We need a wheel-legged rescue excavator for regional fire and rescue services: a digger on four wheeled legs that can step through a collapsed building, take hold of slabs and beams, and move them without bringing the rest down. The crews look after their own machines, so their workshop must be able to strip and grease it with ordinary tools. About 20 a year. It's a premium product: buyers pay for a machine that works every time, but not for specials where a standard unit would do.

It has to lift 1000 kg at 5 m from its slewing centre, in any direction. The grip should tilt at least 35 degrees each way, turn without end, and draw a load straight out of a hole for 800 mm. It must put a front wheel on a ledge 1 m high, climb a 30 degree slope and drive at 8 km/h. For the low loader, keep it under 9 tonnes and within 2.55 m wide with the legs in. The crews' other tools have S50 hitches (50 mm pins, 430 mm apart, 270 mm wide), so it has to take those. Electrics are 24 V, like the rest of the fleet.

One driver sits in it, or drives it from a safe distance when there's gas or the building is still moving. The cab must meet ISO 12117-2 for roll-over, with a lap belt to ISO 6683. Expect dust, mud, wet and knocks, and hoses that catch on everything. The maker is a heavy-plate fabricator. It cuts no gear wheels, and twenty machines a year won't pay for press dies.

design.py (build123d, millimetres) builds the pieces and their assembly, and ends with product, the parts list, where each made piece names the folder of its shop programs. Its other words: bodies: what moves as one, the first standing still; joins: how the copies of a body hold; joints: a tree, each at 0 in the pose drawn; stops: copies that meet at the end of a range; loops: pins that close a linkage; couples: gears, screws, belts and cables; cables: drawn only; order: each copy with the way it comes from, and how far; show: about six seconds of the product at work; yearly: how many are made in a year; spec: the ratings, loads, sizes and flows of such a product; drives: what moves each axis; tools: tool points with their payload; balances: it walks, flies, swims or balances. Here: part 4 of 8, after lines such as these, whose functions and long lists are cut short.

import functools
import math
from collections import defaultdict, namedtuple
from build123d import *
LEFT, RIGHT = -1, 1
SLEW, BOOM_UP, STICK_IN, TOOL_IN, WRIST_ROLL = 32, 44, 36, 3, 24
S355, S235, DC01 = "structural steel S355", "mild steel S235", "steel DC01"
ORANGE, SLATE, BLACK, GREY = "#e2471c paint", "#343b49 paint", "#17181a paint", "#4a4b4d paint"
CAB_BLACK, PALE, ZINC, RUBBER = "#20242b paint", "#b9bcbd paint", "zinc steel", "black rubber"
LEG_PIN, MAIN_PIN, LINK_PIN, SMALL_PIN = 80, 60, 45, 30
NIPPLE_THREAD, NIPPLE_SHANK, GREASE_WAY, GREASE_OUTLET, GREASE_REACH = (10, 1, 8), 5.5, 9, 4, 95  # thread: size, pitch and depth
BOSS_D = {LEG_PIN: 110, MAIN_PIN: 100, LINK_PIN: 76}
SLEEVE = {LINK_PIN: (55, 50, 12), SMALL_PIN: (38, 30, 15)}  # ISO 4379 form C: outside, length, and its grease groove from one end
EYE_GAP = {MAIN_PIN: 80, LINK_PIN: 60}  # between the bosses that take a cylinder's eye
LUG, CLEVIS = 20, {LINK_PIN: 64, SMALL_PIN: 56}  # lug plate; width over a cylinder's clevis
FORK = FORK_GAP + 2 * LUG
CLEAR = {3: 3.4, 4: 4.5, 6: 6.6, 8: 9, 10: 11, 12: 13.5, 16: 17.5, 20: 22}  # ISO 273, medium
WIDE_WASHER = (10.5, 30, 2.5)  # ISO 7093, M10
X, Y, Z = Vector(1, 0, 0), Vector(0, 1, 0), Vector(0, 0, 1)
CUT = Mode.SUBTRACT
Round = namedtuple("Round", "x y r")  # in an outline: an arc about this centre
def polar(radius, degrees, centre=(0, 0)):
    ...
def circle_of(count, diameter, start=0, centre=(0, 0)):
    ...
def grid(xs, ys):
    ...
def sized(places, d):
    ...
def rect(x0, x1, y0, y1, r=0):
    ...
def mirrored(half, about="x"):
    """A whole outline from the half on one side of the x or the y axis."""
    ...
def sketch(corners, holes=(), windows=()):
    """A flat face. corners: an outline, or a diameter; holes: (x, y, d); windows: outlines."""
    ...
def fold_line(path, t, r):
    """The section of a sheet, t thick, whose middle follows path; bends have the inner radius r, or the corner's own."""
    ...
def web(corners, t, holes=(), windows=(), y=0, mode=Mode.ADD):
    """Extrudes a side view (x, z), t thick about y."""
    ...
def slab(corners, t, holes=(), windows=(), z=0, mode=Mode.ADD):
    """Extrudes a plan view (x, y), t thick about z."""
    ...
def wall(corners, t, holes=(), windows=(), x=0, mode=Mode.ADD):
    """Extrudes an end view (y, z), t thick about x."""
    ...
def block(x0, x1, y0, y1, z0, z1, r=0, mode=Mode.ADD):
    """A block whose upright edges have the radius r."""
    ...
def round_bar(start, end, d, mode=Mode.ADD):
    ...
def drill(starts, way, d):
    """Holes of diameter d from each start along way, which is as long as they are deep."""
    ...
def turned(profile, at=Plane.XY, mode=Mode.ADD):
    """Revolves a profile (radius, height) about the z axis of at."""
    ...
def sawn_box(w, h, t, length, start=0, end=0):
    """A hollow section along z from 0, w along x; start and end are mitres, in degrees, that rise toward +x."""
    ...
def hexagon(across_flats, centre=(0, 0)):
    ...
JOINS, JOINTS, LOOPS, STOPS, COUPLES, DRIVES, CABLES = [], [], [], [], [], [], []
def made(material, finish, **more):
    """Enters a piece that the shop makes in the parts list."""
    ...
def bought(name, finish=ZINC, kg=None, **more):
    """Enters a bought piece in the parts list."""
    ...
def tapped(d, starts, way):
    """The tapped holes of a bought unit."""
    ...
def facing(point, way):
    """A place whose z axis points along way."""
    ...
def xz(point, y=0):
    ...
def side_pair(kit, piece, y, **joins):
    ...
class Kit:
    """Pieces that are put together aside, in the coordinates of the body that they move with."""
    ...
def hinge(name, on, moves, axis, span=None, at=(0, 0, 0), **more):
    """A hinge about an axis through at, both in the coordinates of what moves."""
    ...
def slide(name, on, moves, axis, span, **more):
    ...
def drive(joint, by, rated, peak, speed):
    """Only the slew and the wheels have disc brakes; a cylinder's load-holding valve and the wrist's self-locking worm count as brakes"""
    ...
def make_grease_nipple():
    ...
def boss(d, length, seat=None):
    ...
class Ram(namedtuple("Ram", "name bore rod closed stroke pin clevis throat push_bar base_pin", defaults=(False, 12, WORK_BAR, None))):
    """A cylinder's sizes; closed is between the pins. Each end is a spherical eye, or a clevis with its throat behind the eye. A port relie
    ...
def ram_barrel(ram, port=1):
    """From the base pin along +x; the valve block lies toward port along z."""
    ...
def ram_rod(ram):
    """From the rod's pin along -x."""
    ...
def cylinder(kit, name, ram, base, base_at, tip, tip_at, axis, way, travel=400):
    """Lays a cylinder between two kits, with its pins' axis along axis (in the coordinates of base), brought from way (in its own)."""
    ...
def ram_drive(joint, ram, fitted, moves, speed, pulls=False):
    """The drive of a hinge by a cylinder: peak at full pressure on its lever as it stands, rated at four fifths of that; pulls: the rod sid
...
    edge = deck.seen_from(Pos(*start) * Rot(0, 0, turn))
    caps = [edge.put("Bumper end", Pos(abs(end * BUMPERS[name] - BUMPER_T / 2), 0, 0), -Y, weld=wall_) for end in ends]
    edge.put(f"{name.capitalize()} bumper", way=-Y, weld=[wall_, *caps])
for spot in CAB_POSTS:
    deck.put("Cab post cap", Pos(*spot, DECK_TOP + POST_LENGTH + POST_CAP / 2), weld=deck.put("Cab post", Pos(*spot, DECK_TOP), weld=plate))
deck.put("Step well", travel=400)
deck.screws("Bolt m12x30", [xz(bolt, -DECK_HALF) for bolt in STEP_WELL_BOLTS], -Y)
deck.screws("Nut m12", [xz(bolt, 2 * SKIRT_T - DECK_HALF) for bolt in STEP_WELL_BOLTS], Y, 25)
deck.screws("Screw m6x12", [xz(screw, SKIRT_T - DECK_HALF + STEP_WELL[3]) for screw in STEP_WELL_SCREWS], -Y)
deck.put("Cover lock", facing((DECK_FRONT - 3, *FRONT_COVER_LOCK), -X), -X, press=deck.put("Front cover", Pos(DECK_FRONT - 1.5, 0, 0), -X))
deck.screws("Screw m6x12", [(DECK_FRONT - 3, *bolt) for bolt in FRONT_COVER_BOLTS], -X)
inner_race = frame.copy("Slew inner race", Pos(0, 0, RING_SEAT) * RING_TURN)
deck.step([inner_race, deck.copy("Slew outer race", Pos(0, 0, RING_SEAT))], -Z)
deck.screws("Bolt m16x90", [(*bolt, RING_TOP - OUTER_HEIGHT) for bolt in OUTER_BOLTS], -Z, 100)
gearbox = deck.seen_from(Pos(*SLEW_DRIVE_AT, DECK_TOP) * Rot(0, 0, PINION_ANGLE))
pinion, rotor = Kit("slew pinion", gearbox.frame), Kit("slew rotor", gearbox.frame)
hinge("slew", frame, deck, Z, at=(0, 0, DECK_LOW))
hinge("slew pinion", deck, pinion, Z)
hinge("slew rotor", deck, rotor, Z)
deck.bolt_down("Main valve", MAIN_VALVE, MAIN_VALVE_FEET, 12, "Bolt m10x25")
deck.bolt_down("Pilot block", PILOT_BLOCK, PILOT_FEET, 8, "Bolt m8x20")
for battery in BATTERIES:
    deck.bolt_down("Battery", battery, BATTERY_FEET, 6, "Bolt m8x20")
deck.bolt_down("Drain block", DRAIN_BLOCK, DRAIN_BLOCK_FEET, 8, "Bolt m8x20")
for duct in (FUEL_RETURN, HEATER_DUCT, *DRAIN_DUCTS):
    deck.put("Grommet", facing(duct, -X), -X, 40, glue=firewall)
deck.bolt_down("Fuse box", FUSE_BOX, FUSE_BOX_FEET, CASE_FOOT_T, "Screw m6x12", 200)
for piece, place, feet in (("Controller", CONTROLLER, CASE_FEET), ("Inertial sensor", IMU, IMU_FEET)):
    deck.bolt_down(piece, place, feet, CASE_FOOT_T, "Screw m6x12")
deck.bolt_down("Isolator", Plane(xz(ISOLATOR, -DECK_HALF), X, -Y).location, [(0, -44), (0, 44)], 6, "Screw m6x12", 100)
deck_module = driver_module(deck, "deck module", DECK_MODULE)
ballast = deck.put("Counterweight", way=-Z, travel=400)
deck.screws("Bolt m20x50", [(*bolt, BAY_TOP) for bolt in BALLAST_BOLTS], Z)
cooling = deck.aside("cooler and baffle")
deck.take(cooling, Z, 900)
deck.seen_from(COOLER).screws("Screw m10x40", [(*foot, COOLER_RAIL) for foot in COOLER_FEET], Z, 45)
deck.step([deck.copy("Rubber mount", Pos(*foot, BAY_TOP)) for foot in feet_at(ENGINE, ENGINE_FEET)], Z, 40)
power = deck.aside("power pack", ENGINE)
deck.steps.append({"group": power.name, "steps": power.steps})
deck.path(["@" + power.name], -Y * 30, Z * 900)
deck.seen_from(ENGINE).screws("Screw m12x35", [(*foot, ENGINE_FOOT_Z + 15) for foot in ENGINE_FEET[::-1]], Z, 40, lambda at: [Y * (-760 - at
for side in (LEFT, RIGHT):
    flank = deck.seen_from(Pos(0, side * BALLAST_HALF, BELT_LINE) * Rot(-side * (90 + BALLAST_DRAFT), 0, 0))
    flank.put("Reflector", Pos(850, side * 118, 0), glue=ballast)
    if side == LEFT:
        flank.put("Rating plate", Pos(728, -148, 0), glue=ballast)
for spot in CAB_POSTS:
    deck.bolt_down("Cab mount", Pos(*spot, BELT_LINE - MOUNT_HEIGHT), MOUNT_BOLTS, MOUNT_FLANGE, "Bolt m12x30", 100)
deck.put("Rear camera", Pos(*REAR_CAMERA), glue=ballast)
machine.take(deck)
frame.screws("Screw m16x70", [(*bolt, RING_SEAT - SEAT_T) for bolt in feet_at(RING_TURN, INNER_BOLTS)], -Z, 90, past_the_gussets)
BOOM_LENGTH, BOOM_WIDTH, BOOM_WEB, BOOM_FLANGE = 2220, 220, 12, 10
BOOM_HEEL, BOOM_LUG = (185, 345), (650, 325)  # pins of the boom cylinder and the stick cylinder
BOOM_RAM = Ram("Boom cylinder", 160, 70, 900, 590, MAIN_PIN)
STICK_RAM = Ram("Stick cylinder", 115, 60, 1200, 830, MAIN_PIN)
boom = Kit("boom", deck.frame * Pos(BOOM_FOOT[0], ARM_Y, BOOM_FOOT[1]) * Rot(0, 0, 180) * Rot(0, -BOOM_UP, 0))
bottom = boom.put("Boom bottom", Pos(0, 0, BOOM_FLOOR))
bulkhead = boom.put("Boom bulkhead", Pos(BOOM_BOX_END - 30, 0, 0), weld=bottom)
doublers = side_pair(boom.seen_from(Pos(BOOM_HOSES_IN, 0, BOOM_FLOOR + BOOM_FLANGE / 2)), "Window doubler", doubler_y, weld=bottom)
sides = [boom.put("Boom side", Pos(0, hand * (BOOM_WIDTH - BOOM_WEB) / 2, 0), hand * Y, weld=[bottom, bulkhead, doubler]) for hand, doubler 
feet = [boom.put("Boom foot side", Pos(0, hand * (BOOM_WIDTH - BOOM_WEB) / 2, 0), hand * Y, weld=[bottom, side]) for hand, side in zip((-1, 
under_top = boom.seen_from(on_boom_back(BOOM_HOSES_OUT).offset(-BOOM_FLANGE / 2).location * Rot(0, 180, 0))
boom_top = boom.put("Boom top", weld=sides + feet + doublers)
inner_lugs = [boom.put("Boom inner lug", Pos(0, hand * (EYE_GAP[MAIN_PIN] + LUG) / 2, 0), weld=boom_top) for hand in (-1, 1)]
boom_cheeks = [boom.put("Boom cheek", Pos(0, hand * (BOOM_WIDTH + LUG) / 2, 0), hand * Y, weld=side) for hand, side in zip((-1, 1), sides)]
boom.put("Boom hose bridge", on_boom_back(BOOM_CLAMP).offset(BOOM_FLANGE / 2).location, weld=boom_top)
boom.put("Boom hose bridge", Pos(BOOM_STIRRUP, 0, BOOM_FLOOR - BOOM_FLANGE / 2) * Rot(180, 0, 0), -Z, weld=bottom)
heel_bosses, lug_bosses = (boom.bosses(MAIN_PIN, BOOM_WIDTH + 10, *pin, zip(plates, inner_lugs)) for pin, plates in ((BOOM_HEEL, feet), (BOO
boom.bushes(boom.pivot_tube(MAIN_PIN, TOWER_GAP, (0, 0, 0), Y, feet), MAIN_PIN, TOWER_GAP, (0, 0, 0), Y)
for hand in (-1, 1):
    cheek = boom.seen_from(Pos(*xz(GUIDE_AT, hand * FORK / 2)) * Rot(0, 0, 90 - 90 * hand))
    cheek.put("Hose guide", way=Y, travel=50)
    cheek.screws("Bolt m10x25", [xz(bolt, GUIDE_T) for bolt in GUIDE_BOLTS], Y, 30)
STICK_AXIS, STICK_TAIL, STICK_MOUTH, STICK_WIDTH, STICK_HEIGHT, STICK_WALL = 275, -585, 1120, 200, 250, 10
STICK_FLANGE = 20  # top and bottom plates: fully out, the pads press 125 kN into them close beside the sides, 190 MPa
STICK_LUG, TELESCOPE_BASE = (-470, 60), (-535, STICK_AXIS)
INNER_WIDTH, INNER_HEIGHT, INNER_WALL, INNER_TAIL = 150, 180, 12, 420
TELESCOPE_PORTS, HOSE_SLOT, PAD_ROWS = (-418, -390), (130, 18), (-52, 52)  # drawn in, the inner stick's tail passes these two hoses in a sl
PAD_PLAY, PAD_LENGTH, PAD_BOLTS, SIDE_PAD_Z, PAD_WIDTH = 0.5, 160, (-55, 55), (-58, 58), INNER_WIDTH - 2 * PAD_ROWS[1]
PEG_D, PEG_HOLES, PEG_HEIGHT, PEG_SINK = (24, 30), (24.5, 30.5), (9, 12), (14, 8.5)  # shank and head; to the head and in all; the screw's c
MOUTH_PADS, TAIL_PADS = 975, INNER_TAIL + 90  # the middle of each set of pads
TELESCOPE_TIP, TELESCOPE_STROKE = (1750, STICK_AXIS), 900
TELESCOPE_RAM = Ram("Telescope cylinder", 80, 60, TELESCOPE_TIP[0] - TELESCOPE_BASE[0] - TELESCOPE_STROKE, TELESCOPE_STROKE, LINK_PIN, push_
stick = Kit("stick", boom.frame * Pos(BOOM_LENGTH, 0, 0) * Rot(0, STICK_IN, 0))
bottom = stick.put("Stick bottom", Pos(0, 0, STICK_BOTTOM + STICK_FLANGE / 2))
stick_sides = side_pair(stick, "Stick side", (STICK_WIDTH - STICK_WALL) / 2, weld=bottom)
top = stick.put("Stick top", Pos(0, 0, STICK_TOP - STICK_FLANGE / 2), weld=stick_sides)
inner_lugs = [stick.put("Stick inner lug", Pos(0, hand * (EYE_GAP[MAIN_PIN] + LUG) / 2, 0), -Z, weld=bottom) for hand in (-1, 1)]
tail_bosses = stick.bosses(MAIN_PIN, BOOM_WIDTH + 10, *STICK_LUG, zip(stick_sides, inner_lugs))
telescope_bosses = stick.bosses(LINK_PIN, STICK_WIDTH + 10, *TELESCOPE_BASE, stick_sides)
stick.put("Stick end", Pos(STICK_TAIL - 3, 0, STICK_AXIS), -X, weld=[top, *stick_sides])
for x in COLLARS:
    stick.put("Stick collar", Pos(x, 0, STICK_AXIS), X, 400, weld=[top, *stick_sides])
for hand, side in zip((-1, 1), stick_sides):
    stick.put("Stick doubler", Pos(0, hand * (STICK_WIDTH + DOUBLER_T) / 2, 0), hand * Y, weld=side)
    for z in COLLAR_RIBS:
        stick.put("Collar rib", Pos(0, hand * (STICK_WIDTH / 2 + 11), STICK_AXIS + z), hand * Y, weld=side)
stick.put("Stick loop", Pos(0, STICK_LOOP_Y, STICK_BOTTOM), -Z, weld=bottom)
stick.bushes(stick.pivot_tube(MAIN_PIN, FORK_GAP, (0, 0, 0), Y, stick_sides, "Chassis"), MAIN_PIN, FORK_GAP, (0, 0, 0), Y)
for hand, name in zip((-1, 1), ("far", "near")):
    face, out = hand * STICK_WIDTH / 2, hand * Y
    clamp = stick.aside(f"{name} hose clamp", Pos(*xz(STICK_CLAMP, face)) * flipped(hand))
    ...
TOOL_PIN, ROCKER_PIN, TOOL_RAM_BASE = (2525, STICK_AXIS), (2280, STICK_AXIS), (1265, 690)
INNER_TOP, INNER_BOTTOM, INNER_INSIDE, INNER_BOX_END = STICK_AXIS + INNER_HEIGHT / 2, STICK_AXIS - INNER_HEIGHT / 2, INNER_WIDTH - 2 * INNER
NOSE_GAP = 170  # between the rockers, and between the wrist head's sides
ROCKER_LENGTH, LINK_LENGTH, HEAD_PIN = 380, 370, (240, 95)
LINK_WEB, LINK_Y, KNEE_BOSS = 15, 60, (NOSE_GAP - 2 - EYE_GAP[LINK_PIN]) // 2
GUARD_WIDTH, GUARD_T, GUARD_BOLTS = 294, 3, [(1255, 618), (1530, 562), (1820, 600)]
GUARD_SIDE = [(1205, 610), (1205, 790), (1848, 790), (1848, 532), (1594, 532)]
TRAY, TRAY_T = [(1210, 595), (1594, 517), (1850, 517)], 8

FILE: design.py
TRAY_TOP, NECK_WIDTH, NECK_BOSSES, NECK_DOUBLER = TRAY[1][1] + TRAY_T / 2, 156, 168, 30
NECK_FOOT = [(1930, 445, 30), (2032, 442, 35), (2032, INNER_TOP), (2290, INNER_TOP), (2130, 490, 150)]  # clears the collar with the stick drawn in, and the rocker's knee
MANIFOLD, MANIFOLD_FEET, MANIFOLD_HEIGHT = (1745, 113), (-28, 28), 160
PORT_PITCH, MANIFOLD_ROWS, MANIFOLD_INLETS = 28, (139, 109, 49, 19), (45, 85, 125)  # G3/8 fittings are 22 over flats and G1/2 ones 27; heights from the block's foot
TOOL_RAM = Ram("Tool cylinder", 90, 50, 810, 540, LINK_PIN, base_pin=MAIN_PIN)  # the base pin spans the goosenecks freely: undrilled, it bends at 200 MPa under the full push


@made(S355, ORANGE)
def make_inner_stick_side():
    with BuildPart() as p:
        web([(INNER_TAIL, INNER_BOTTOM), (INNER_BOX_END, INNER_BOTTOM), Round(*TOOL_PIN, 58), (INNER_BOX_END, INNER_TOP), (INNER_TAIL, INNER_TOP)], INNER_WALL,
            holes=[*sized([TOOL_PIN, ROCKER_PIN, TELESCOPE_TIP], BOSS_D[LINK_PIN]), *sized(grid([TAIL_PADS + x for x in PAD_BOLTS], [STICK_AXIS + z for z in PAD_ROWS]), 8)])
    return p.part


@made(S355, ORANGE)
def make_inner_stick_flange():
    (length, half), y = HOSE_SLOT, INNER_INSIDE / 2
    with BuildPart() as p:
        slab(mirrored([(INNER_TAIL + length, half, half), (INNER_TAIL, half, 6), (INNER_TAIL, y), (INNER_BOX_END, y)]), INNER_WALL, holes=sized(grid([TAIL_PADS + x for x in PAD_BOLTS], PAD_ROWS), 8))
    return p.part


@made(S355, ORANGE)
def make_inner_stick_end():
    z = INNER_HEIGHT / 2 - INNER_WALL
    with BuildPart() as p:
        wall(rect(-INNER_INSIDE / 2, INNER_INSIDE / 2, -z, z), INNER_WALL)
    return p.part


@made(S355, ORANGE)
def make_gooseneck():
    with BuildPart() as p:
        web([*NECK_FOOT, (1900, 622, 200), Round(*TOOL_RAM_BASE, 66), (1225, 597), (TRAY[1][0], TRAY_TOP + 1), (TRAY[1][0] + 8, TRAY_TOP), (TRAY[2][0] + 4, TRAY_TOP)], LUG, holes=[(*TOOL_RAM_BASE, BOSS_D[MAIN_PIN])])
    return p.part


@made(S355, ORANGE)
def make_gooseneck_doubler():
    with BuildPart() as p:
        web([*NECK_FOOT, (2076, TRAY_TOP, 40), (1960, TRAY_TOP, 100), (1805, 552, 10), (1805, TRAY_TOP), (TRAY[2][0] + 4, TRAY_TOP)], NECK_DOUBLER)
    return p.part


@made(S235, ORANGE)
def make_guard_tray():
    with BuildPart() as p:
        web(fold_line(TRAY, TRAY_T, 10), GUARD_WIDTH - 4)
        drill([(MANIFOLD[0] + x, y, TRAY_TOP) for x, y in grid(MANIFOLD_FEET, (-MANIFOLD[1], MANIFOLD[1]))], -Z * TRAY_T, CLEAR[8])
    return p.part


@made(S235, ORANGE)
def make_guard_side():
    with BuildPart() as p:
        web([(*corner, 3) for corner in GUARD_SIDE], GUARD_T, holes=sized(GUARD_BOLTS, CLEAR[8]))
    return p.part


@made(S235, ORANGE)
def make_guard_top():
    y = GUARD_WIDTH / 2 + GUARD_T
    with BuildPart() as p:
        slab(rect(GUARD_SIDE[1][0], GUARD_SIDE[2][0], -y, y, 3), GUARD_T)
    return p.part


@bought("hydraulic manifold, 3 ports G1/2 in, 9 ports G3/8 out, with hose-burst valves", ZINC, 5.5, threads=tapped(8, [(x, 0, 0) for x in MANIFOLD_FEET], Z * 16))
def make_manifold():
    with BuildPart() as p:
        block(-45, 45, -30, 30, 0, MANIFOLD_HEIGHT, 4)
        drill([(x, 0, 0) for x in MANIFOLD_FEET], Z * 16, 8)
    return p.part


@made(S355, ORANGE)
def make_rocker():
    with BuildPart() as p:
        web([Round(0, 0, 58), Round(ROCKER_LENGTH, 0, 46)], LUG, holes=sized([(0, 0), (ROCKER_LENGTH, 0)], LINK_PIN))
    return p.part


@made(S355, ORANGE)
def make_tool_link_side():
    with BuildPart() as p:
        web([Round(0, 0, 52), (LINK_LENGTH / 2, -30, 300), Round(LINK_LENGTH, 0, 52), (LINK_LENGTH / 2, 36, 300)], LINK_WEB, holes=sized([(0, 0), (LINK_LENGTH, 0)], BOSS_D[LINK_PIN]))
    return p.part


@made(S355, ORANGE)
def make_tool_link_web():
    y = LINK_Y - LINK_WEB / 2
    with BuildPart() as p:
        slab(rect(100, LINK_LENGTH - 80, -y, y), 12)
    return p.part


@made(S355, ORANGE)
def make_knee_boss():
    """Holds a bronze sleeve, 44 MPa under the link's 198 kN, and its own nipple."""
    seat, _, groove = SLEEVE[LINK_PIN]
    with BuildPart() as p:
        add(boss(LINK_PIN, KNEE_BOSS, seat))
        drill([(0, 0, groove)], X * BOSS_D[LINK_PIN], NIPPLE_THREAD[0])
    return p.part


@bought(TOOL_RAM.label(), ORANGE, TOOL_RAM.barrel_kg())
def make_tool_cylinder_barrel():
    nipple = make_grease_nipple()
    with BuildPart() as p:
        add(ram_barrel(TOOL_RAM))
        add(facing(-X * (TOOL_RAM.base.eye - 1), -X) * nipple)  # faces the guard's open end
    return p.part


@bought(TOOL_RAM.label(), "chrome", TOOL_RAM.rod_kg())
def make_tool_cylinder_rod():
    return ram_rod(TOOL_RAM)


inner = Kit("inner stick", stick.frame)
bottom = inner.put("Inner stick flange", Pos(0, 0, INNER_BOTTOM + INNER_WALL / 2))
sides = side_pair(inner, "Inner stick side", (INNER_WIDTH - INNER_WALL) / 2, weld=bottom)
top = inner.put("Inner stick flange", Pos(0, 0, INNER_TOP - INNER_WALL / 2), weld=sides)
inner.put("Inner stick end", Pos(INNER_BOX_END - 15, 0, STICK_AXIS), X, weld=sides)
tip_bosses = inner.bosses(LINK_PIN, INNER_WIDTH, *TELESCOPE_TIP, sides)
necks = [inner.put("Gooseneck", Pos(0, hand * (NECK_WIDTH - LUG) / 2, 0), weld=top) for hand in (-1, 1)]
for hand, neck in zip((-1, 1), necks):
    inner.put("Gooseneck doubler", Pos(0, hand * ((NECK_WIDTH - NECK_DOUBLER) / 2 - LUG), 0), weld=[top, neck])
neck_bosses = inner.bosses(MAIN_PIN, NECK_BOSSES, *TOOL_RAM_BASE, necks)
inner.put("Guard tray", way=-Z, travel=60, weld=necks)
for hand, neck in zip((-1, 1), necks):
    inner.stand_offs(8, (GUARD_WIDTH - NECK_WIDTH) // 2, [xz(point, hand * NECK_WIDTH / 2) for point in GUARD_BOLTS], hand * Y, neck)
tubes = [inner.pivot_tube(LINK_PIN, NOSE_GAP, xz(point), Y, sides) for point in (TOOL_PIN, ROCKER_PIN)]
for tube, point in zip(tubes, (TOOL_PIN, ROCKER_PIN)):
    inner.bushes(tube, LINK_PIN, NOSE_GAP, xz(point), Y)
for way, shift in grid((Z, -Z, Y, -Y), PAD_ROWS):
    seat = inner.seen_from(Plane(Vector(TAIL_PADS, 0, STICK_AXIS) + way * ((INNER_HEIGHT if way.Z else INNER_WIDTH) / 2) + way.cross(X) * shift, X, way).location)
    seat.put("Flat pad")
    seat.step([seat.copy("Tail peg", Pos(x, 0, 0)) for x in PAD_BOLTS], Z, 40)
    seat.screws("Screw m8x12", [(x, 0, PEG_HEIGHT[1] - PEG_SINK[1]) for x in PAD_BOLTS], Z)
telescope = cylinder(inner, "telescope", TELESCOPE_RAM, stick, xz(TELESCOPE_BASE), inner, xz(TELESCOPE_TIP), Y, -X, 1500)
inner.pin(inner, LINK_PIN, INNER_WIDTH, xz(TELESCOPE_TIP), Y, tip_bosses[1])
stick.take(inner, X, 1800)
stick.pin(stick, LINK_PIN, STICK_WIDTH + 10, xz(TELESCOPE_BASE), Y, telescope_bosses[1], Z)
for k, (way, shift) in enumerate(grid((Z, -Z), PAD_ROWS) + grid((Y, -Y), SIDE_PAD_Z), 1):
    half, t = (STICK_HEIGHT / 2, STICK_FLANGE) if way.Z else (STICK_WIDTH / 2, STICK_WALL)
    outside = Vector(MOUTH_PADS, 0, STICK_AXIS) + way * half + way.cross(X) * shift
    pad = stick.aside(f"mouth pad {k}", Plane(outside - way * t, X, -way).location)
    pad.put("Flat pad")
    pad.step([pad.copy("Mouth peg", Pos(x, 0, 0)) for x in PAD_BOLTS], Z, 40)
    stick.take(pad, X, 400)
    for piece, lift in [("Screw m10x30", 0)] if way.Z else [("Washer m10", 0), ("Bolt m10x25", WIDE_WASHER[2])]:
        stick.screws(piece, [outside + X * x + way * lift for x in PAD_BOLTS], way)

head = Kit("wrist head", inner.frame * Pos(*xz(TOOL_PIN)) * Rot(0, TOOL_IN, 0))
link_end = polar(math.hypot(*HEAD_PIN), math.degrees(math.atan2(HEAD_PIN[1], HEAD_PIN[0])) - TOOL_IN, TOOL_PIN)
span = math.dist(ROCKER_PIN, link_end)
rocker_angle = math.degrees(math.atan2(link_end[1] - ROCKER_PIN[1], link_end[0] - ROCKER_PIN[0]) + math.acos((ROCKER_LENGTH**2 + span**2 - LINK_LENGTH**2) / (2 * ROCKER_LENGTH * span)))
knee = polar(ROCKER_LENGTH, rocker_angle, ROCKER_PIN)
rocker = Kit("rocker", inner.frame * Pos(*xz(ROCKER_PIN)) * Rot(0, -rocker_angle, 0))
link = Kit("tool link", inner.frame * Pos(*xz(knee)) * Rot(0, -math.degrees(math.atan2(link_end[1] - knee[1], link_end[0] - knee[0])), 0))
sides = side_pair(link, "Tool link side", LINK_Y, weld=link.put("Tool link web"))
knee_ends = [link.seen_from(Plane(way * (EYE_GAP[LINK_PIN] / 2), Z, way).location) for way in (-Y, Y)]
knee_bosses = [end.put("Knee boss", travel=KNEE_BOSS + 20, weld=side) for end, side in zip(knee_ends, sides)]
link.bushes(link.pivot_tube(LINK_PIN, NOSE_GAP, (LINK_LENGTH, 0, 0), Y, sides), LINK_PIN, NOSE_GAP, (LINK_LENGTH, 0, 0), Y)
for end, knee_boss in zip(knee_ends, knee_bosses):
    end.put(f"Sleeve {LINK_PIN}", travel=KNEE_BOSS + 10, press=knee_boss)
    end.screws("Grease nipple", [(BOSS_D[LINK_PIN] / 2, 0, SLEEVE[LINK_PIN][2])], X, 20)
tool_ram = cylinder(stick, "tool", TOOL_RAM, inner, xz(TOOL_RAM_BASE), rocker, (ROCKER_LENGTH, 0, 0), Y, Z)
stick.pin(inner, MAIN_PIN, NECK_BOSSES, xz(TOOL_RAM_BASE), Y, neck_bosses[1])
stick.seen_as(rocker).put("Rocker", Pos(0, -(NOSE_GAP + LUG) / 2, 0), -Y)
keyed_rocker = rocker.put("Rocker", Pos(0, (NOSE_GAP + LUG) / 2, 0))
stick.take(rocker, Y)
stick.pin(rocker, LINK_PIN, NOSE_GAP + 2 * LUG, (0, 0, 0), Y, keyed_rocker)
stick.take(link, Z)
stick.pin(rocker, LINK_PIN, NOSE_GAP + 2 * LUG, (ROCKER_LENGTH, 0, 0), Y, keyed_rocker, -X, plain=True)
for hand in (-1, 1):
    foot = stick.seen_as(inner).seen_from(Pos(MANIFOLD[0], hand * MANIFOLD[1], TRAY_TOP))
    foot.put("Manifold")
    foot.screws("Bolt m8x20", [(x, 0, -TRAY_T) for x in MANIFOLD_FEET], -Z, 30)
guard = inner.aside("tool cylinder guard")
side_pair(guard, "Guard side", (GUARD_WIDTH + GUARD_T) / 2, weld=guard.put("Guard top", Pos(0, 0, GUARD_SIDE[1][1] + GUARD_T / 2)))
stick.take(guard)
for way in (Y, -Y):
    stick.step([inner.copy("Bolt m8x20", facing(Vector(xz(point)) + way * (GUARD_WIDTH / 2 + GUARD_T), way)) for point in GUARD_BOLTS], way, 40)

machine.take(boom, deck.way((-1, 0, 1)))
machine.pin(deck, MAIN_PIN, TOWER_GAP + 4 * LUG, xz(BOOM_FOOT, ARM_Y), Y, tower_rings[1])
boom_ram = cylinder(machine, "boom", BOOM_RAM, deck, xz(BOOM_RAM_BASE, ARM_Y), boom, xz(BOOM_HEEL), Y, (0.3, 0, -1), 900)
machine.pin(deck, MAIN_PIN, TOWER_GAP + 2 * LUG + 10, xz(BOOM_RAM_BASE, ARM_Y), -Y, boom_anchors[0], Z)
machine.pin(boom, MAIN_PIN, BOOM_WIDTH + 10, xz(BOOM_HEEL), Y, heel_bosses[1])
stick_ram = cylinder(machine, "stick", STICK_RAM, boom, xz(BOOM_LUG), stick, xz(STICK_LUG), Y, Z, 500)
machine.pin(boom, MAIN_PIN, BOOM_WIDTH + 10, xz(BOOM_LUG), -Y, lug_bosses[0], -X)
machine.take(stick, stick.way((1, 0, 1)))
machine.pin(boom, MAIN_PIN, FORK, (BOOM_LENGTH, 0, 0), Y, boom_cheeks[1], -X)
machine.pin(stick, MAIN_PIN, BOOM_WIDTH + 10, xz(STICK_LUG), Y, tail_bosses[1])

hinge("boom", deck, boom, -Y, (-64, 28))
hinge("stick", boom, stick, -Y, (-115, 2))
slide("telescope", stick, inner, X, (-TELESCOPE_STROKE, 0))
hinge("tool pitch", inner, head, -Y, (-45, 90))
hinge("rocker", inner, rocker, -Y)
hinge("tool link", rocker, link, -Y)
LOOPS.append({"between": [link.body, head.body], "at": link.at(LINK_LENGTH, 0, 0), "axis": link.way(Y)})
# The pump's 139 l/min sets the speeds; they hold for one joint at a time.
drive("boom", boom_ram.names, 115000, 176000, 19)  # 455 kN on the rod side; rated on its shortest lever, 0.254 m at 20 degrees down, where the full load at full reach asks 90 kN m; peak as it stands
ram_drive("stick", STICK_RAM, stick_ram, stick, 27, pulls=True)
drive("telescope", telescope.names, 0.8 * TELESCOPE_RAM.push, TELESCOPE_RAM.push, 300)

drive("tool pitch", tool_ram.names, 19000, 24000, 40)  # rated: 178 kN on the shortest lever, 0.109 m fully curled, where the full load asks 16 kN m; peak: 123 kN on the rod side as it stands

# ======================================================================== tanks, hood and side panels, in the upper body's coordinates
TANK_TOP = TANK_BASE + TANK[2]
TANK_OUTLET, OUTLET_BORE, SOCKET_LENGTH, FILLER_NECK = (65, 64), 51, 25, 212  # both tanks are one weldment; 139 l/min leave the oil tank at 1.1 m/s
HAND_HOLE, HAND_HOLE_AT, DRAIN_D = 120, (-155, 0), 24
HAND_HOLE_BOLTS, DRAIN_RISER = circle_of(6, 145, 30, HAND_HOLE_AT), (HAND_HOLE_AT[0], -40)
CAP_T, RIM_WIDTH, BOND = 4.5, 40, 0.1  # BOND: the glue line under a formed shell
# The cap floats clear of the rim on thick elastic beads: 60 K move its ends 2.8 on the steel, a third of a bead's thickness
CAP_CLEAR, CAP_BEAD, CAP_FLANGE = 5, (280, 40, 8), (300, 4, 62)  # a bead's length, width and thickness; a flange's length, its foot from the rim's edge, and its slope
CAP_FLANGES = [Pos(HOOD_BACK, y) * Rot(0, 0, 180) for y in (-345, 0, 345)] + [Pos(790, side * HOOD_HALF) * Rot(0, 0, -90 * side) for side in (LEFT, RIGHT)]
CAP_FLANGE_BEND = (CAP_T + CAP_BEAD[2] + HOOD_T / 2) / math.cos(math.radians(HOOD_CHAMFER)) + HOOD_T / 2 * math.tan(math.radians(HOOD_CHAMFER)), HOOD_T / 2
# The fan draws 1.9 m3/s through 0.23 m2 of slots in the right panel, the hood's right corner and the firewall, and sends it out through the engine door
AIR_SLOT, INLET_ROWS, OUTLET_ROWS, OUTLET_COLUMNS = 30, range(1340, 1860, 40), range(1395, 1700, 42), range(-350, 430, 130)
CORNER_SLOTS = range(1340, 1850, 130), range(24, 85, 5), (3.5, 120)  # the air's way in, at the hood's right rear corner: rows, columns in degrees, and a slot's size
ENGINE_DOOR, ENGINE_DOOR_LAP, ENGINE_DOOR_OPEN, ENGINE_LOCK = (-450, 450, 1365, 1755), 20, 90, (-405, 1560)
ENGINE_HINGE, ENGINE_HINGES_Z, TAIL_PIPE = (HOOD_BACK + 10, ENGINE_DOOR[1] + 12), (1440, 1680), (ENGINE.position.Y - 240, 1808)


def hood_plan(front, inset=0):
    return tail_plan(front, inset, HOOD_HALF, HOOD_BACK, HOOD_R)


def seam_x(z):
    (x0, z0), (x1, z1) = HOOD_SEAM
    return x0 + (x1 - x0) * (z - z0) / (z1 - z0)


def tank_sides(outlets):
    """Two of a tank's four sides; outlets: their bores."""
    x, y = (TANK[0] - TANK_T) / 2, (TANK[1] - TANK_T) / 2
    with BuildPart() as p:
        slab(fold_line([(-x + TANK_T / 2, -y), (x, -y), (x, y + TANK_T / 2)], TANK_T, 5), TANK[2], z=TANK[2] / 2)
        for bore in outlets:
            drill([xz(TANK_OUTLET, -TANK[1] / 2)], Y * TANK_T, bore)
    return p.part


@made(S235, BLACK)
def make_tank_base():
    with BuildPart() as p:
        slab(rect(-TANK[0] / 2 - 38, TANK[0] / 2 + 38, -TANK[1] / 2 - 3, TANK[1] / 2 + 3, 5), TANK_BASE, holes=[*sized(TANK_FEET, CLEAR[12]), (*TANK_DRAIN, DRAIN_D)])
    return p.part


@made(S235, BLACK)
def make_tank_wall():
    return tank_sides([])


@made(S235, BLACK)
def make_tank_outlet_wall():
    return tank_sides([OUTLET_BORE])


@bought("weld-on suction socket 63 x 51, which takes a hose tail or a reducing nipple", ZINC, 0.21, material=S235)
def make_tank_socket():
    with BuildPart() as p:
        slab(OUTLET_BORE + 12, SOCKET_LENGTH, holes=[(0, 0, OUTLET_BORE)], z=SOCKET_LENGTH / 2)
    return p.part


@bought("weld-on drain boss with magnetic plug", ZINC, 0.2, material=S235)
def make_tank_drain():
    with BuildPart() as p:
        slab(38, 12, z=6)
        slab(hexagon(27), 12, z=18)
    return p.part


@bought("tank clean-out cover 165 with gasket, level sender, and a drop pipe with two ports G3/4, plugged where unused", ZINC, 2)
def make_tank_lid():
    """By its drop pipe the case drains end under the oil, and pass no filter."""
    x, y = DRAIN_RISER
    with BuildPart() as p:
        turned([(0, -520), (6, -520), (6, 0), (82.5, 0), (82.5, 6), (20, 6), (20, 24), (0, 24)], Plane((*HAND_HOLE_AT, 0)))
        block(x - 18, x + 18, y - 17, y + 17, 6, 155, 4)
        round_bar((x, y, 0), (x, y, -400), 32)
        drill([(*bolt, 0) for bolt in HAND_HOLE_BOLTS], Z * 6, CLEAR[6])
    return p.part


@made(S235, BLACK)
def make_tank_top():
    with BuildPart() as p:
        slab(rect(-TANK[0] / 2 - 3, TANK[0] / 2 + 3, -TANK[1] / 2 - 3, TANK[1] / 2 + 3, 5), TANK_TOP_T, holes=[(0, 0, 82), (*HAND_HOLE_AT, HAND_HOLE), *sized(FILLER_BOLTS + HAND_HOLE_BOLTS, 6)])
    return p.part


def tank_fitting(below, above):
    with BuildPart() as p:
        turned([(0, -below), (40, -below), (40, 0), (66, 0), (66, 6), (44, 6), (44, above - 25), (49, above - 25), (49, above, 6), (0, above)])
        drill([(*bolt, 0) for bolt in FILLER_BOLTS], Z * 6, CLEAR[6])
    return p.part


@bought("fuel filler with vented cap, strainer and return pipe, flange 112 with gasket", "black plastic", 0.8)
def make_fuel_filler():
    return tank_fitting(150, FILLER_NECK)


@bought("tank-top return filter 10 um, 160 l/min, with breather and filler cap, flange 112 with gasket", "aluminium", 2.5)
def make_return_filter():
    return tank_fitting(300, FILLER_NECK)


@made(DC01, ORANGE)
def make_hood_wall():
    with BuildPart() as p:
        slab(fold_line([(*corner[:2], HOOD_R - HOOD_T) for corner in hood_plan(700, HOOD_T / 2)], HOOD_T, 0), HOOD_SHOULDER - HOOD_LOW, z=(HOOD_SHOULDER + HOOD_LOW) / 2)
        web([*HOOD_SEAM, (600, HOOD_SHOULDER), (600, HOOD_LOW)], 4 * HOOD_HALF, mode=CUT)
        y0, y1, z0, z1 = ENGINE_DOOR
        wall(rect(y0 + ENGINE_DOOR_LAP, y1 - ENGINE_DOOR_LAP, z0 + ENGINE_DOOR_LAP, z1 - ENGINE_DOOR_LAP, 15), 4 * HOOD_T, x=HOOD_BACK, mode=CUT)
        corner = (HOOD_BACK - HOOD_R, HOOD_HALF - HOOD_R)
        rows, columns, (wide, high) = CORNER_SLOTS
        extrude([Plane.XY.offset(z) * sketch([polar(r, angle + turn, corner) for r, turn in ((HOOD_R - 20, 0), (HOOD_R + 20, 0), (HOOD_R + 20, wide), (HOOD_R - 20, wide))]) for z, angle in grid(rows, columns)], high, dir=Z, mode=CUT)
        for z in INLET_ROWS[3:]:
            web(rect(seam_x(z) + 18, corner[0] - 10, z, z + AIR_SLOT, 8), 4 * HOOD_T, y=HOOD_HALF, mode=CUT)
        drill([(HOOD_BACK, *bolt) for bolt in HOOD_BOLTS], -X * HOOD_T, CLEAR[8])
        drill([(HOOD_BACK, *TAIL_PIPE)], -X * HOOD_T, 90)
    return p.part


@made(DC01, ORANGE)
def make_engine_door():  # for the daily checks of oil, coolant, belt and air cleaner
    with BuildPart() as p:
        wall(rect(*ENGINE_DOOR, 20), HOOD_T, holes=[(*ENGINE_LOCK, 22)], windows=[rect(y, y + 118, z, z + AIR_SLOT, 8) for y, z in grid(OUTLET_COLUMNS, OUTLET_ROWS)], x=HOOD_BACK + HOOD_T / 2)
    return p.part


ENGINE_HINGE_NAME = f"weld-on torque hinge 14 x 80, 6 N m, with captive pin and a stop at {ENGINE_DOOR_OPEN} degrees"


@bought(ENGINE_HINGE_NAME, BLACK, 0.25, material=S235)
def make_engine_hinge_post():
    with BuildPart() as p:
        slab([(-10, 9), (9, 9), (9, 0), (25, 0), (25, 8), (-4, 28), (-10, 28)], 80)
        for z in (-30.1, 30.1):
            slab([Round(0, 0, 7), (7, 12), (-7, 12)], 19.8, z=z)
        round_bar((0, 0, -30), (0, 0, 30), 7)
    return p.part


@bought(ENGINE_HINGE_NAME, BLACK, 0.12, material=S235)
def make_engine_hinge_leaf():
    with BuildPart() as p:
        slab(16, 40)
        block(-8, 0, -45, 0, -20, 20)
        drill([(0, 0, -20)], Z * 40, 7.1)
    return p.part


CAM_LOCK, CAM_TONGUE_Z = "quarter-turn cam lock with key and detent, pressed into a 22 mm hole", -2 * HOOD_T - 0.05  # the tongue passes behind the hood's wall


@bought(CAM_LOCK, "chrome", 0.04)
def make_cam_lock_body():
    with BuildPart() as p:
        turned([(6.05, -4), (11.04, -4), (11.04, 0), (18, 0), (16, 5), (6.05, 5)])
    return p.part


@bought(CAM_LOCK, "chrome", 0.03, threads=tapped(4, [(0, 0, CAM_TONGUE_Z - 2)], Z * 11))
def make_cam_lock_plug():
    with BuildPart() as p:
        turned([(0, CAM_TONGUE_Z), (6, CAM_TONGUE_Z), (6, 5.05), (11, 5.05), (11, 9), (0, 9)])
        block(-16, 16, -2.5, 2.5, 9, 22, 2)
        block(-4, 4, -4, 4, CAM_TONGUE_Z - 2, CAM_TONGUE_Z)
        drill([(0, 0, CAM_TONGUE_Z - 2)], Z * 11, 4)
    return p.part


@bought("cam lock tongue 45, for an 8 mm square", ZINC, 0.025)
def make_cam_lock_tongue():
    with BuildPart() as p:
        slab([Round(0, 0, 11), Round(36, 0, 9)], 4, holes=[(0, 0, CLEAR[4])], z=CAM_TONGUE_Z - 2)
        block(-4.02, 4.02, -4.02, 4.02, CAM_TONGUE_Z - 2, CAM_TONGUE_Z, mode=CUT)
    return p.part


@made(DC01, ORANGE)
def make_hood_rim():
    front = BULKHEAD_X + 20
    with BuildPart() as p:
        slab(hood_plan(front) + hood_plan(front, RIM_WIDTH)[::-1], HOOD_T)
    return p.part


def hood_crown(inset, front):
    """The solid under the cap's outer face, or, set in by its wall, under its inner face."""
    low, slope = HOOD_SHOULDER + HOOD_T, math.radians(HOOD_CHAMFER)
    with BuildPart() as p:
        extrude(Plane.XY.offset(low) * sketch(hood_plan(0, inset / math.cos(slope))), HOOD_TOP - inset - low, dir=Z, taper=HOOD_CHAMFER)
        fillet(p.edges().group_by(Axis.Z)[-1].filter_by(lambda e: e.center().X > 300), 30 - inset)
        split(bisect_by=Plane.YZ.offset(front))
    return p.part


@made("PC", ORANGE)
def make_hood_cap():
    outer, inner = hood_crown(0, BULKHEAD_X), hood_crown(CAP_T, BULKHEAD_X)
    with BuildPart() as p:
        add(outer)
        add(inner, mode=CUT)
        split(bisect_by=Plane.XY.offset(HOOD_SHOULDER + HOOD_T + CAP_CLEAR))
    return p.part


@made(DC01, ORANGE)
def make_cap_flange():
    """Stands on the rim, whose edge lies along y, and leans in under the cap."""
    length, foot, slope = CAP_FLANGE
    with BuildPart() as p:
        web(fold_line([(foot, HOOD_T / 2), CAP_FLANGE_BEND, polar(slope, 90 - HOOD_CHAMFER, CAP_FLANGE_BEND)], HOOD_T, 3), length)
    return p.part


@bought("elastic polyurethane panel adhesive, laid as a bead 40 x 8", RUBBER, 0.11, material="rubber")
def make_cap_bead():
    length, width, t = CAP_BEAD
    with BuildPart() as p:
        block(-width / 2, width / 2, -length / 2, length / 2, 0, t, 10)
    return p.part


SEAM_EDGE = [(x - 5, z - 3 * (z == HOOD_SHOULDER), 4) for x, z in HOOD_SEAM]
COVER_LOCK = 384, 1446


@made(DC01, ORANGE)
def make_left_panel():
    with BuildPart() as p:
        web([(150, 1050, 25), (500, 1050, 35), (550, HOOD_LOW), *SEAM_EDGE, (515, HOOD_SHOULDER - 3, 4), (515, 1720), (282, 1720, 20)], HOOD_T, holes=[*sized(PANEL_BOLTS, CLEAR[6]), (*COVER_LOCK, 22)])
    return p.part


@bought("flush cover lock 40, pressed into a 22 mm hole", "chrome", 0.045)
def make_cover_lock():
    with BuildPart() as p:
        turned([(0, -3), (11.04, -3), (11.04, 0), (20, 0), (18, 5), (0, 5)])
        block(-6, 6, -1, 1, 2, 5, mode=CUT)
    return p.part


@made(DC01, ORANGE)
def make_right_panel():
    outline = [(TANK_COVER[0][0] - 1, 1215, 5), (548, 1215, 5), (548, HOOD_LOW), *SEAM_EDGE, (BULKHEAD_X - 4, HOOD_SHOULDER - 3, 4), (BULKHEAD_X - 4, TANK_COVER[3][1] + 1), (TANK_COVER[2][0], TANK_COVER[2][1] + 1, 60), (TANK_COVER[1][0] - 1, TANK_COVER[1][1], 60)]
    with BuildPart() as p:
        web(outline, HOOD_T, holes=sized(PANEL_BOLTS, CLEAR[6]) + sized(TANK_COVER_BOLTS, CLEAR[8]),
            windows=[*(rect(x, x + 250, z, z + 20, 8) for x, z in grid((-260, 20, 300), range(1560, 1700, 40))), *(rect(FIREWALL_FLANGE + 10, seam_x(z + AIR_SLOT) - 22, z, z + AIR_SLOT, 8) for z in INLET_ROWS)])
    return p.part


@made(DC01, ORANGE)
def make_tank_cover():
    with BuildPart() as p:
        web(fold_line(TANK_COVER, HOOD_T, 58), HOOD_HALF - HOOD_T - TANK_COVER_Y, y=(HOOD_HALF - HOOD_T + TANK_COVER_Y) / 2)
        drill([(tank.position.X, tank.position.Y, TANK_COVER[3][1] - HOOD_T) for tank in TANKS], Z * (2 * HOOD_T), 110)  # for the fillers
    return p.part


@made(DC01, ORANGE)
def make_tank_cover_side():
    with BuildPart() as p:
        web([TANK_COVER[0], (TANK_COVER[3][0], BELT_LINE), TANK_COVER[3], (*TANK_COVER[2], 59), (*TANK_COVER[1], 59)], HOOD_T)
    return p.part


body = machine.seen_as(deck)
for name, place, fitting in zip(("fuel tank", "oil tank"), TANKS, ("Fuel filler", "Return filter")):
    tank = deck.aside(name, place)
    base = tank.put("Tank base", Pos(0, 0, TANK_BASE / 2))
    tank.put("Tank drain", facing((*TANK_DRAIN, 0), -Z), -Z, weld=base)
    first = tank.put("Tank outlet wall", Pos(0, 0, TANK_BASE), weld=base)
    tank.put("Tank socket", facing((TANK_OUTLET[0], -TANK[1] / 2, TANK_BASE + TANK_OUTLET[1]), -Y), -Y, weld=first)
    second = tank.put("Tank wall", Pos(0, 0, TANK_BASE) * Rot(0, 0, 180), weld=[base, first])
    tank.put("Tank top", Pos(0, 0, TANK_TOP + TANK_TOP_T / 2), weld=[first, second])
    tank.bolt_down(fitting, Pos(0, 0, TANK_TOP + TANK_TOP_T), FILLER_BOLTS, 6, "Screw m6x12")
    tank.bolt_down("Tank lid", Pos(0, 0, TANK_TOP + TANK_TOP_T), HAND_HOLE_BOLTS, 6, "Screw m6x12", 600)
    body.take(tank, Z, 900)
    body.seen_from(place).screws("Bolt m12x30", [(*foot, TANK_BASE) for foot in TANK_FEET], Z, 45)
cover = deck.aside("tank cover")
skin = cover.put("Right panel", Pos(0, HOOD_HALF - HOOD_T / 2, 0))
cover.put("Tank cover side", Pos(0, TANK_COVER_Y - HOOD_T / 2, 0), -Y, weld=cover.put("Tank cover", way=-Y, weld=skin))
body.take(cover, Z, 900)
body.screws("Screw m6x12", [xz(bolt, HOOD_HALF) for bolt in PANEL_BOLTS], Y)
body.screws("Screw m8x12", [xz(bolt, HOOD_HALF) for bolt in TANK_COVER_BOLTS], Y)
hood = deck.aside("hood")
hood_wall = hood.put("Hood wall")
rim_ = hood.put("Hood rim", Pos(0, 0, HOOD_SHOULDER + HOOD_T / 2), weld=hood_wall)
on_rim = [hood.seen_from(Pos(0, 0, HOOD_SHOULDER + HOOD_T) * place) for place in CAP_FLANGES]
cap_flanges = [spot.put("Cap flange", weld=rim_) for spot in on_rim]
engine_door = Kit("engine door", deck.frame)
tongue = Kit("engine door lock", deck.frame * Plane((HOOD_BACK + HOOD_T, *ENGINE_LOCK), -Y, X).location)
engine_door_skin = hood.seen_as(engine_door).put("Engine door", way=X)
for z in ENGINE_HINGES_Z:
    engine_hinge = [engine_door.copy("Engine hinge leaf", Pos(*ENGINE_HINGE, z)), hood.copy("Engine hinge post", Pos(*ENGINE_HINGE, z))]
    hood.step(engine_hinge, X)
    JOINS += [[engine_hinge[0], engine_door_skin, "weld"], [engine_hinge[1], hood_wall, "weld"]]
cam_lock = [engine_door.copy("Cam lock body", deck.frame.inverse() * tongue.frame), tongue.copy("Cam lock plug")]
hood.step(cam_lock, X, 40)
hood.seen_as(tongue).put("Cam lock tongue", way=-Z, travel=40)
hood.seen_as(tongue).screws("Screw m4x10", [(0, 0, CAM_TONGUE_Z - 4)], -Z, 30)
JOINS.append([cam_lock[0], engine_door_skin, "press"])
on_slope = Pos(*xz(CAP_FLANGE_BEND)) * Rot(0, HOOD_CHAMFER - 90, 0) * Pos(CAP_FLANGE[2] / 2, 0, HOOD_T / 2)
hood.put("Hood cap", Pos(0, 0, BOND), glue=[spot.put("Cap bead", on_slope, glue=flange) for spot, flange in zip(on_rim, cap_flanges)])
body.steps.append({"group": hood.name, "steps": hood.steps})
body.path(["@" + hood.name], X * 20, Z * 900)  # rests on the firewall, and comes off after two bolts for work on the engine
hinge("engine door lock", engine_door, tongue, Z, holds_by=cam_lock)
hinge("engine door", deck, engine_door, Z, (0, ENGINE_DOOR_OPEN), (*ENGINE_HINGE, ENGINE_HINGES_Z[0]), holds_by=engine_hinge, after={"engine door lock": 90})
STOPS += [{"joint": "engine door", "at": 0, "between": [engine_door_skin, hood_wall]}, {"joint": "engine door", "at": ENGINE_DOOR_OPEN, "between": engine_hinge}]
body.screws("Screw m8x12", [(HOOD_BACK, *bolt) for bolt in HOOD_BOLTS], X)

# ======================================================================== cab, in the upper body's coordinates
CAB_TUBE, CAB_WALL, SILL_HEIGHT, SKIN, GLASS, GLASS_LAP = 60, 4, 40, 2.5, 5, 15  # the four posts take 33 kN at the roof, where ISO 12117-2 asks 27
FLOOR_T, ROOF_T, FOOT_T = 6, 3, 20
CAB_FLOOR, CAB_KINK, CAB_RAIL = BELT_LINE + FLOOR_T, 1890, 2760
CAB_SIDE = [(-650, CAB_FLOOR), (-650, CAB_KINK), (-560, CAB_RAIL), (470, CAB_RAIL), (470, CAB_FLOOR)]  # centre line of a side frame
CAB_Y, CAB_MID, B_POST_X = (-785, 55), -365, -15
CAB_FRONT, CAB_BACK, CAB_ROOF = CAB_SIDE[0][0] - CAB_TUBE / 2, CAB_SIDE[-1][0] + CAB_TUBE / 2, CAB_RAIL + CAB_TUBE / 2
CAB_LEFT, CAB_RIGHT, CAB_INSIDE, ROOF_TOP = CAB_Y[0] - CAB_TUBE / 2, CAB_Y[1] + CAB_TUBE / 2, CAB_Y[1] - CAB_Y[0] - CAB_TUBE, CAB_ROOF + ROOF_T
HEADINGS = [math.degrees(math.atan2(b[0] - a[0], b[1] - a[1])) for a, b in zip(CAB_SIDE, CAB_SIDE[1:])]
LEAN = math.tan(math.radians(HEADINGS[1]))
LEFT_WINDOW, REAR_WINDOW, SKYLIGHT = (70, 420, 1830, 2690), (-710, -20, 2030, 2660), (-480, -270, -700, -30)
SCREEN_HALF, GLAZING = CAB_INSIDE / 2 + GLASS_LAP, 2.5
SCREEN_STRIP, SCREEN_STRIPS = (32, 8), (44, 838)  # width and thickness; their middles up the posts. Seal-welded to the cross tubes, flush with the posts, so that the pane is bonded all round

RIGHT_WINDOW = (-590, 420, 1790, 2690)  # its front edge leans with the post
SASH_DEPTH, SASH_LIP, SASH_BAR_X, SASH_TRACKS, SASH_TRAVEL = 16, 10, -50, (4.5, 11.5), 380  # the right window's rear pane slides forward, inside the fixed one
SASH = (SASH_BAR_X - SASH_LIP, *RIGHT_WINDOW[1:])
MESH, MESH_BAR, MESH_T, MESH_STRIP, GUARD_OFF, FRONT_GUARD_OFF = 50, 4, 3, 12, 20, 50
FRONT_GUARD_WIDTH, FRONT_GUARD_HEIGHTS, HOOP = 730, {"Lower": 530, "Upper": 800}, (45, 20, 2)  # bend radius, tube, wall
DOOR = [(-30, 1305), (-30, CAB_RAIL), (-555, CAB_RAIL), (-660, CAB_KINK), (-660, 1305)]  # centre line, shut
DOOR_TUBE, DOOR_R, DOOR_HINGE, DOOR_HINGES_Z, DOOR_OPEN = 25, 75, (-10, -866), (1545, 2590), 180
DOOR_Y, DOOR_SILL, DOOR_BAR_Z, DOOR_LEAN = CAB_LEFT - DOOR_TUBE / 2, DOOR[0][1] + DOOR_TUBE / 2, 2105, (DOOR[2][0] - DOOR[3][0]) / (CAB_RAIL - CAB_KINK)
TRIM = [(-52, 2020, 20), (-310, 1985, 30), (-370, 2024, 25), (-450, 2024, 25), (-500, 1975, 30), (-616, 1968, 20), (-616, 1700, 30), (-500, 1646, 90), (-263, 1766, 300), (-52, 1826, 20)]
TRIM_DEPTH, TRIM_T, TRIM_DRAFT, LATCH, LATCH_POCKET = 36, 3, 15, (-515, 1815), (100, 150, 20.3)
TRIM_FIELD, TRIM_FIELD_DEPTH = [(-112, 1975, 20), (-365, 1940, 20), (-392, 1772, 22), (-262, 1815, 200), (-112, 1862, 20)], 8
TRIM_CAPS = [(-82, 1990), (-82, 1848), (-588, 1940), (-560, 1700)]
CLAW_X, CLAW_Z, CLAW_DEPTH, CLAW_PLATE, CLAW_SEAT, STRIKER_OUT = (-612, -556), 1600, 39, 6, CAB_LEFT - 1, 23
CLAW_SCREWS = grid([-567], (CLAW_Z - 22, CLAW_Z + 22))
HANDLE_NECK, HANDLE_WELL = rect(-579, -555, CLAW_Z - 33, CLAW_Z + 33, 11), (-599, -498, 1516, 1666)  # the outside handle: through the glass to the latch plate, and reached through the guard
GLASS_Y, BUFFER_AT, GRAB_HANDLE = DOOR_Y - 6, (470, 1990), [(0, 2515), (-55, 2515), (-55, 2275), (0, 2275)]
DOOR_CORNER, SCREEN_HANDLE_UP, HANDLE_ROD = 80, 250, (35, 16, 0)  # the rod: bend radius, diameter, no bore
RACK, RACK_Y, RACK_LOW, RACK_FEET_X, PLATFORM_T = (-560, 490), (-640, -260), 2860, (-150, 420), 6
RACK_TOP, RACK_MID = RACK_LOW + CAB_TUBE, sum(RACK_Y) / 2
PTZ_AT, PTZ_RISE, PEDESTAL_T, PTZ_BOLTS = (-40, RACK_MID), 72, 8, grid((-98, 98), (-98, 98))
WHIPS, STUBS, ROOF_LAMP = [(325, RACK_MID), (240, RACK_MID)], [(270, -520), (300, -380), (255, -380)], (435, RACK_MID)
RAIL_CAMERA, ROOF_CAMERAS, WIPER_AT = (-147, RACK_Y[0] - CAB_TUBE / 2, RACK_TOP - CAB_TUBE / 2), (103, 313), (-345, 150)
SENSOR_BAR_BOLTS = grid((RACK_MID - 110, RACK_MID + 110), (RACK_LOW + 10, RACK_LOW + 65))
GRILLE, GRILLE_BARS, GRILLE_BEARERS, BEARER_T = (-650, -205), range(-739, 10, 68), (-530, -225), SCREEN_STRIP[1]
# ISO 6683: the belt's 15 kN pull lifts the base's rear flange by 16 kN; that is 4 kN a bolt, 170 MPa in the flange and 240 in the rib under the floor
SEAT_BASE, SEAT_BASE_HALF, SEAT_BASE_TOP, SEAT_BASE_T, SEAT_BASE_R, SEAT_FLANGE = (-310, 210), 235, 1520, 6, 14, 52
FLOOR_RIBS, FLOOR_RIB, RIB_BOLTS = (SEAT_BASE[0] - 32, SEAT_BASE[1] + 32), (50, 25), (-190, -110, 110, 190)
BELT_X, BELT, SEAT_HALF = 50, (48, 2), 235
SEAT_BOLTS, SEAT_BASE_BOLTS = grid((-240, 160), (CAB_MID - 170, CAB_MID + 170)), grid(FLOOR_RIBS, [CAB_MID + y for y in RIB_BOLTS])
CONSOLE_Y, JOYSTICK = 295, Pos(-120, 0, 1957.5) * Rot(0, -math.degrees(math.atan(0.25)), 0)
PEDALS, PEDAL_FEET = [Pos(-500, CAB_MID + y, CAB_FLOOR + FLOOR_T) for y in (-220, 0, 220)], [(0, -56), (0, 56)]
COMPUTER, RADIO = [Pos(365, CAB_MID + y, CAB_FLOOR) * Rot(0, 0, -90) for y in (-165, 165)]
HATCH, HATCH_SCREWS = (-296, -102, -112, 12), grid((-310, -88), (-95, -5))  # over the deck's driver module
PEDAL_HATCH, PEDAL_SCREWS = (-592, -425, -645, -85), grid((-580, -437), (-658, -72))  # over the main valve
SEAT_HATCH, SEAT_HATCH_SCREWS = (-260, 110, -580, -160), grid((-274, 124), (-540, -200))  # over the slew drive, the pilot block and the batteries' trays
BASE_COVER, BASE_COVER_BOLTS = (-165, -37, 1332, 1476), grid((-150, -52), (1346, 1462))
FLOOR_DUCT, ROOF_DUCT = (300, CAB_MID, DUCT), (160, RACK_MID, DUCT)
HEATER, HEATER_AT, HEATER_SCREWS, HEATER_INLETS = (120, 300, 300), (-250, 1710), grid((-130, 130), (-130, 130)), range(-90, 90, 30)  # on the rear skin, which has slots for its fresh air
DEMISTER_HALF, HAMMER_AT = 200, (-620, 1900)


def side_tube(k):
    """Length and mitres of a side frame's tube."""
    turns = [0, *(b - a for a, b in zip(HEADINGS, HEADINGS[1:])), 0]
    return math.dist(*CAB_SIDE[k : k + 2]), turns[k] / 2, -turns[k + 1] / 2


@made(S355, CAB_BLACK)
def make_lower_front_post():
    return sawn_box(CAB_TUBE, CAB_TUBE, CAB_WALL, *side_tube(0))


@made(S355, CAB_BLACK)
def make_upper_front_post():
    return sawn_box(CAB_TUBE, CAB_TUBE, CAB_WALL, *side_tube(1))


@made(S355, CAB_BLACK)
def make_roof_rail():
    return sawn_box(CAB_TUBE, CAB_TUBE, CAB_WALL, *side_tube(2))


@made(S355, CAB_BLACK)
def make_rear_post():
    return sawn_box(CAB_TUBE, CAB_TUBE, CAB_WALL, *side_tube(3))


@made(S355, CAB_BLACK)
def make_door_post():
    return sawn_box(CAB_TUBE, CAB_TUBE, CAB_WALL, CAB_ROOF - CAB_TUBE - CAB_FLOOR - SILL_HEIGHT)


@made(S355, CAB_BLACK)
def make_cab_sill():
    return sawn_box(SILL_HEIGHT, CAB_TUBE, CAB_WALL, CAB_BACK - CAB_FRONT - 2 * CAB_TUBE)


@made(S355, CAB_BLACK)
def make_cab_cross_tube():
    return sawn_box(CAB_TUBE, CAB_TUBE, CAB_WALL, CAB_INSIDE)


@made(S235, CAB_BLACK)
def make_screen_strip():
    """Two more lie on the roof, under the grille."""
    width, t = SCREEN_STRIP
    with BuildPart() as p:
        wall(rect(-CAB_INSIDE / 2, CAB_INSIDE / 2, -width / 2, width / 2), t, x=t / 2)
    return p.part


@made(S235, CAB_BLACK)
def make_door_corner():
    """Rounds the top of the door's opening off against the door post."""
    r = DOOR_CORNER
    with BuildPart() as p:
        web([(0, 0), (-r - 6, 0), (-r - 6, -4), (-4, -4, r), (-4, -r - 6), (0, -r - 6)], CAB_WALL)
    return p.part


@made(S355, CAB_BLACK)
def make_cab_foot():
    """In a corner of the cab, welded to a sill and a cross tube; the M16 screw goes down into the mount's steel core."""
    with BuildPart() as p:
        slab(rect(-40, 40, -40, 40), FOOT_T, holes=[(0, 0, CLEAR[16])])
    return p.part


@made(S235, CAB_BLACK)
def make_cab_floor():
    screws = [*feet_at(COMPUTER, CASE_FEET), *feet_at(RADIO, CASE_FEET), *HATCH_SCREWS, *PEDAL_SCREWS, *SEAT_HATCH_SCREWS]
    with BuildPart() as p:
        slab(rect(CAB_FRONT, CAB_BACK, CAB_LEFT, CAB_RIGHT, 6), FLOOR_T, holes=[*sized(CAB_POSTS, CLEAR[16]), *sized(SEAT_BASE_BOLTS, CLEAR[10]), *sized(screws, 6), FLOOR_DUCT], windows=[rect(*hatch, 10) for hatch in (HATCH, PEDAL_HATCH, SEAT_HATCH)])
    return p.part


@made(S355, CAB_BLACK)
def make_floor_rib():
    """Welded under the floor from sill to sill; the seat base's screws go into it."""
    (width, t), half = FLOOR_RIB, (CAB_Y[1] - CAB_Y[0]) / 2
    with BuildPart() as p:
        slab(rect(-width / 2, width / 2, -half, half), t, holes=sized(grid([0], RIB_BOLTS), 10), z=-t / 2)
    return p.part


@made(S235, CAB_BLACK)
def make_pedal_plate():
    x0, x1, y0, y1 = PEDAL_HATCH
    with BuildPart() as p:
        slab(rect(x0 - 10, x1 + 10, y0 - 24, y1 + 24, 8), FLOOR_T, holes=[*sized(PEDAL_SCREWS, CLEAR[6]), *(hole for pedal in PEDALS for hole in sized(feet_at(pedal, PEDAL_FEET), 6))], z=FLOOR_T / 2)
    return p.part


@made(S235, CAB_BLACK)
def make_seat_hatch():
    x0, x1, y0, y1 = SEAT_HATCH
    with BuildPart() as p:
        slab(rect(x0 - 26, x1 + 26, y0 - 10, y1 + 10, 8), 3, holes=sized(SEAT_HATCH_SCREWS, CLEAR[6]), z=1.5)
    return p.part


@made(S235, CAB_BLACK)
def make_floor_hatch():
    x0, x1, y0, y1 = HATCH
    with BuildPart() as p:
        slab(rect(x0 - 26, x1 + 26, y0 - 10, y1 + 10, 8), 3, holes=sized(HATCH_SCREWS, CLEAR[6]), z=1.5)
    return p.part


@made(DC01, CAB_BLACK)
def make_cab_roof():
    with BuildPart() as p:
        slab(rect(CAB_SIDE[2][0] - 22, CAB_BACK, CAB_LEFT, CAB_RIGHT, 8), ROOF_T, holes=[ROOF_DUCT], windows=[rect(*SKYLIGHT, 30)])
    return p.part


def pane(window, lap=0, lean=0):
    x0, x1, z0, z1 = window
    return [(x0 - lap, z0 - lap, 40), (x1 + lap, z0 - lap, 40), (x1 + lap, z1 + lap, 40), (x0 - lap + lean * (z1 - z0), z1 + lap, 40)]


@made(DC01, CAB_BLACK)
def make_left_skin():
    with BuildPart() as p:
        web(rect(B_POST_X + 15, CAB_BACK, CAB_FLOOR, CAB_ROOF), SKIN, windows=[pane(LEFT_WINDOW)])
    return p.part


@made(DC01, CAB_BLACK)
def make_right_skin():
    with BuildPart() as p:
        web([(CAB_FRONT, CAB_FLOOR), (CAB_BACK, CAB_FLOOR), (CAB_BACK, CAB_ROOF), (CAB_FRONT + LEAN * (CAB_ROOF - CAB_KINK), CAB_ROOF), (CAB_FRONT, CAB_KINK)], SKIN, windows=[pane(RIGHT_WINDOW, lean=LEAN)])
    return p.part


@made(DC01, CAB_BLACK)
def make_rear_skin():
    (y, z), (_, hose_y, hose_z) = HEATER_AT, HEATER_DUCT
    with BuildPart() as p:
        web(rect(CAB_LEFT, CAB_RIGHT, CAB_FLOOR, CAB_ROOF), SKIN, holes=sized(guard_bolts(REAR_GUARD), CLEAR[8]) + sized(feet_at(Pos(y, z), HEATER_SCREWS), CLEAR[6]),
            windows=[pane(REAR_WINDOW), rect(hose_y - 28, hose_y + 28, hose_z - 15, hose_z + 15, 12), *(rect(y - 100, y + 100, z + up, z + up + 16, 6) for up in HEATER_INLETS)])
    return p.part


def glazed(name):
    return bought(f"toughened safety glass {GLASS} mm, {name}", "clear", material="glass")


def glass(outline, windows=()):
    with BuildPart() as p:
        web(outline, GLASS, windows=windows)
    return p.part


@glazed("left window")
def make_left_glass():
    return glass(pane(LEFT_WINDOW, GLASS_LAP))


SLIDING_WINDOW = f"sliding window with two toughened {GLASS} mm panes, in a bond-on frame with flocked friction tracks"


def fixed_pane(lap=0):
    front, _, _, top = pane(RIGHT_WINDOW, lap, LEAN)
    return [front, (SASH_BAR_X + lap, front[1]), (SASH_BAR_X + lap, top[1]), top]


def sliding_pane(travel=0):
    _, low, high, _ = pane(SASH)
    return [(SASH[0] - travel, low[1]), low, high, (SASH[0] - travel, high[1])]


@bought(SLIDING_WINDOW, BLACK, 2.2, material="aluminium 6063-T6")
def make_sash_frame():
    with BuildPart() as p:
        web(pane(RIGHT_WINDOW, GLASS_LAP, LEAN), SASH_DEPTH, windows=[pane(RIGHT_WINDOW, -SASH_LIP, LEAN)], y=SASH_DEPTH / 2)
        block(SASH_BAR_X - SASH_LIP, SASH_BAR_X + SASH_LIP, SASH_TRACKS[0] + GLASS / 2 + BOND, SASH_DEPTH, *RIGHT_WINDOW[2:])
        web(sliding_pane(SASH_TRAVEL), GLASS + 2 * BOND, y=SASH_TRACKS[0], mode=CUT)
        web(fixed_pane(), GLASS, y=SASH_TRACKS[1], mode=CUT)
    return p.part
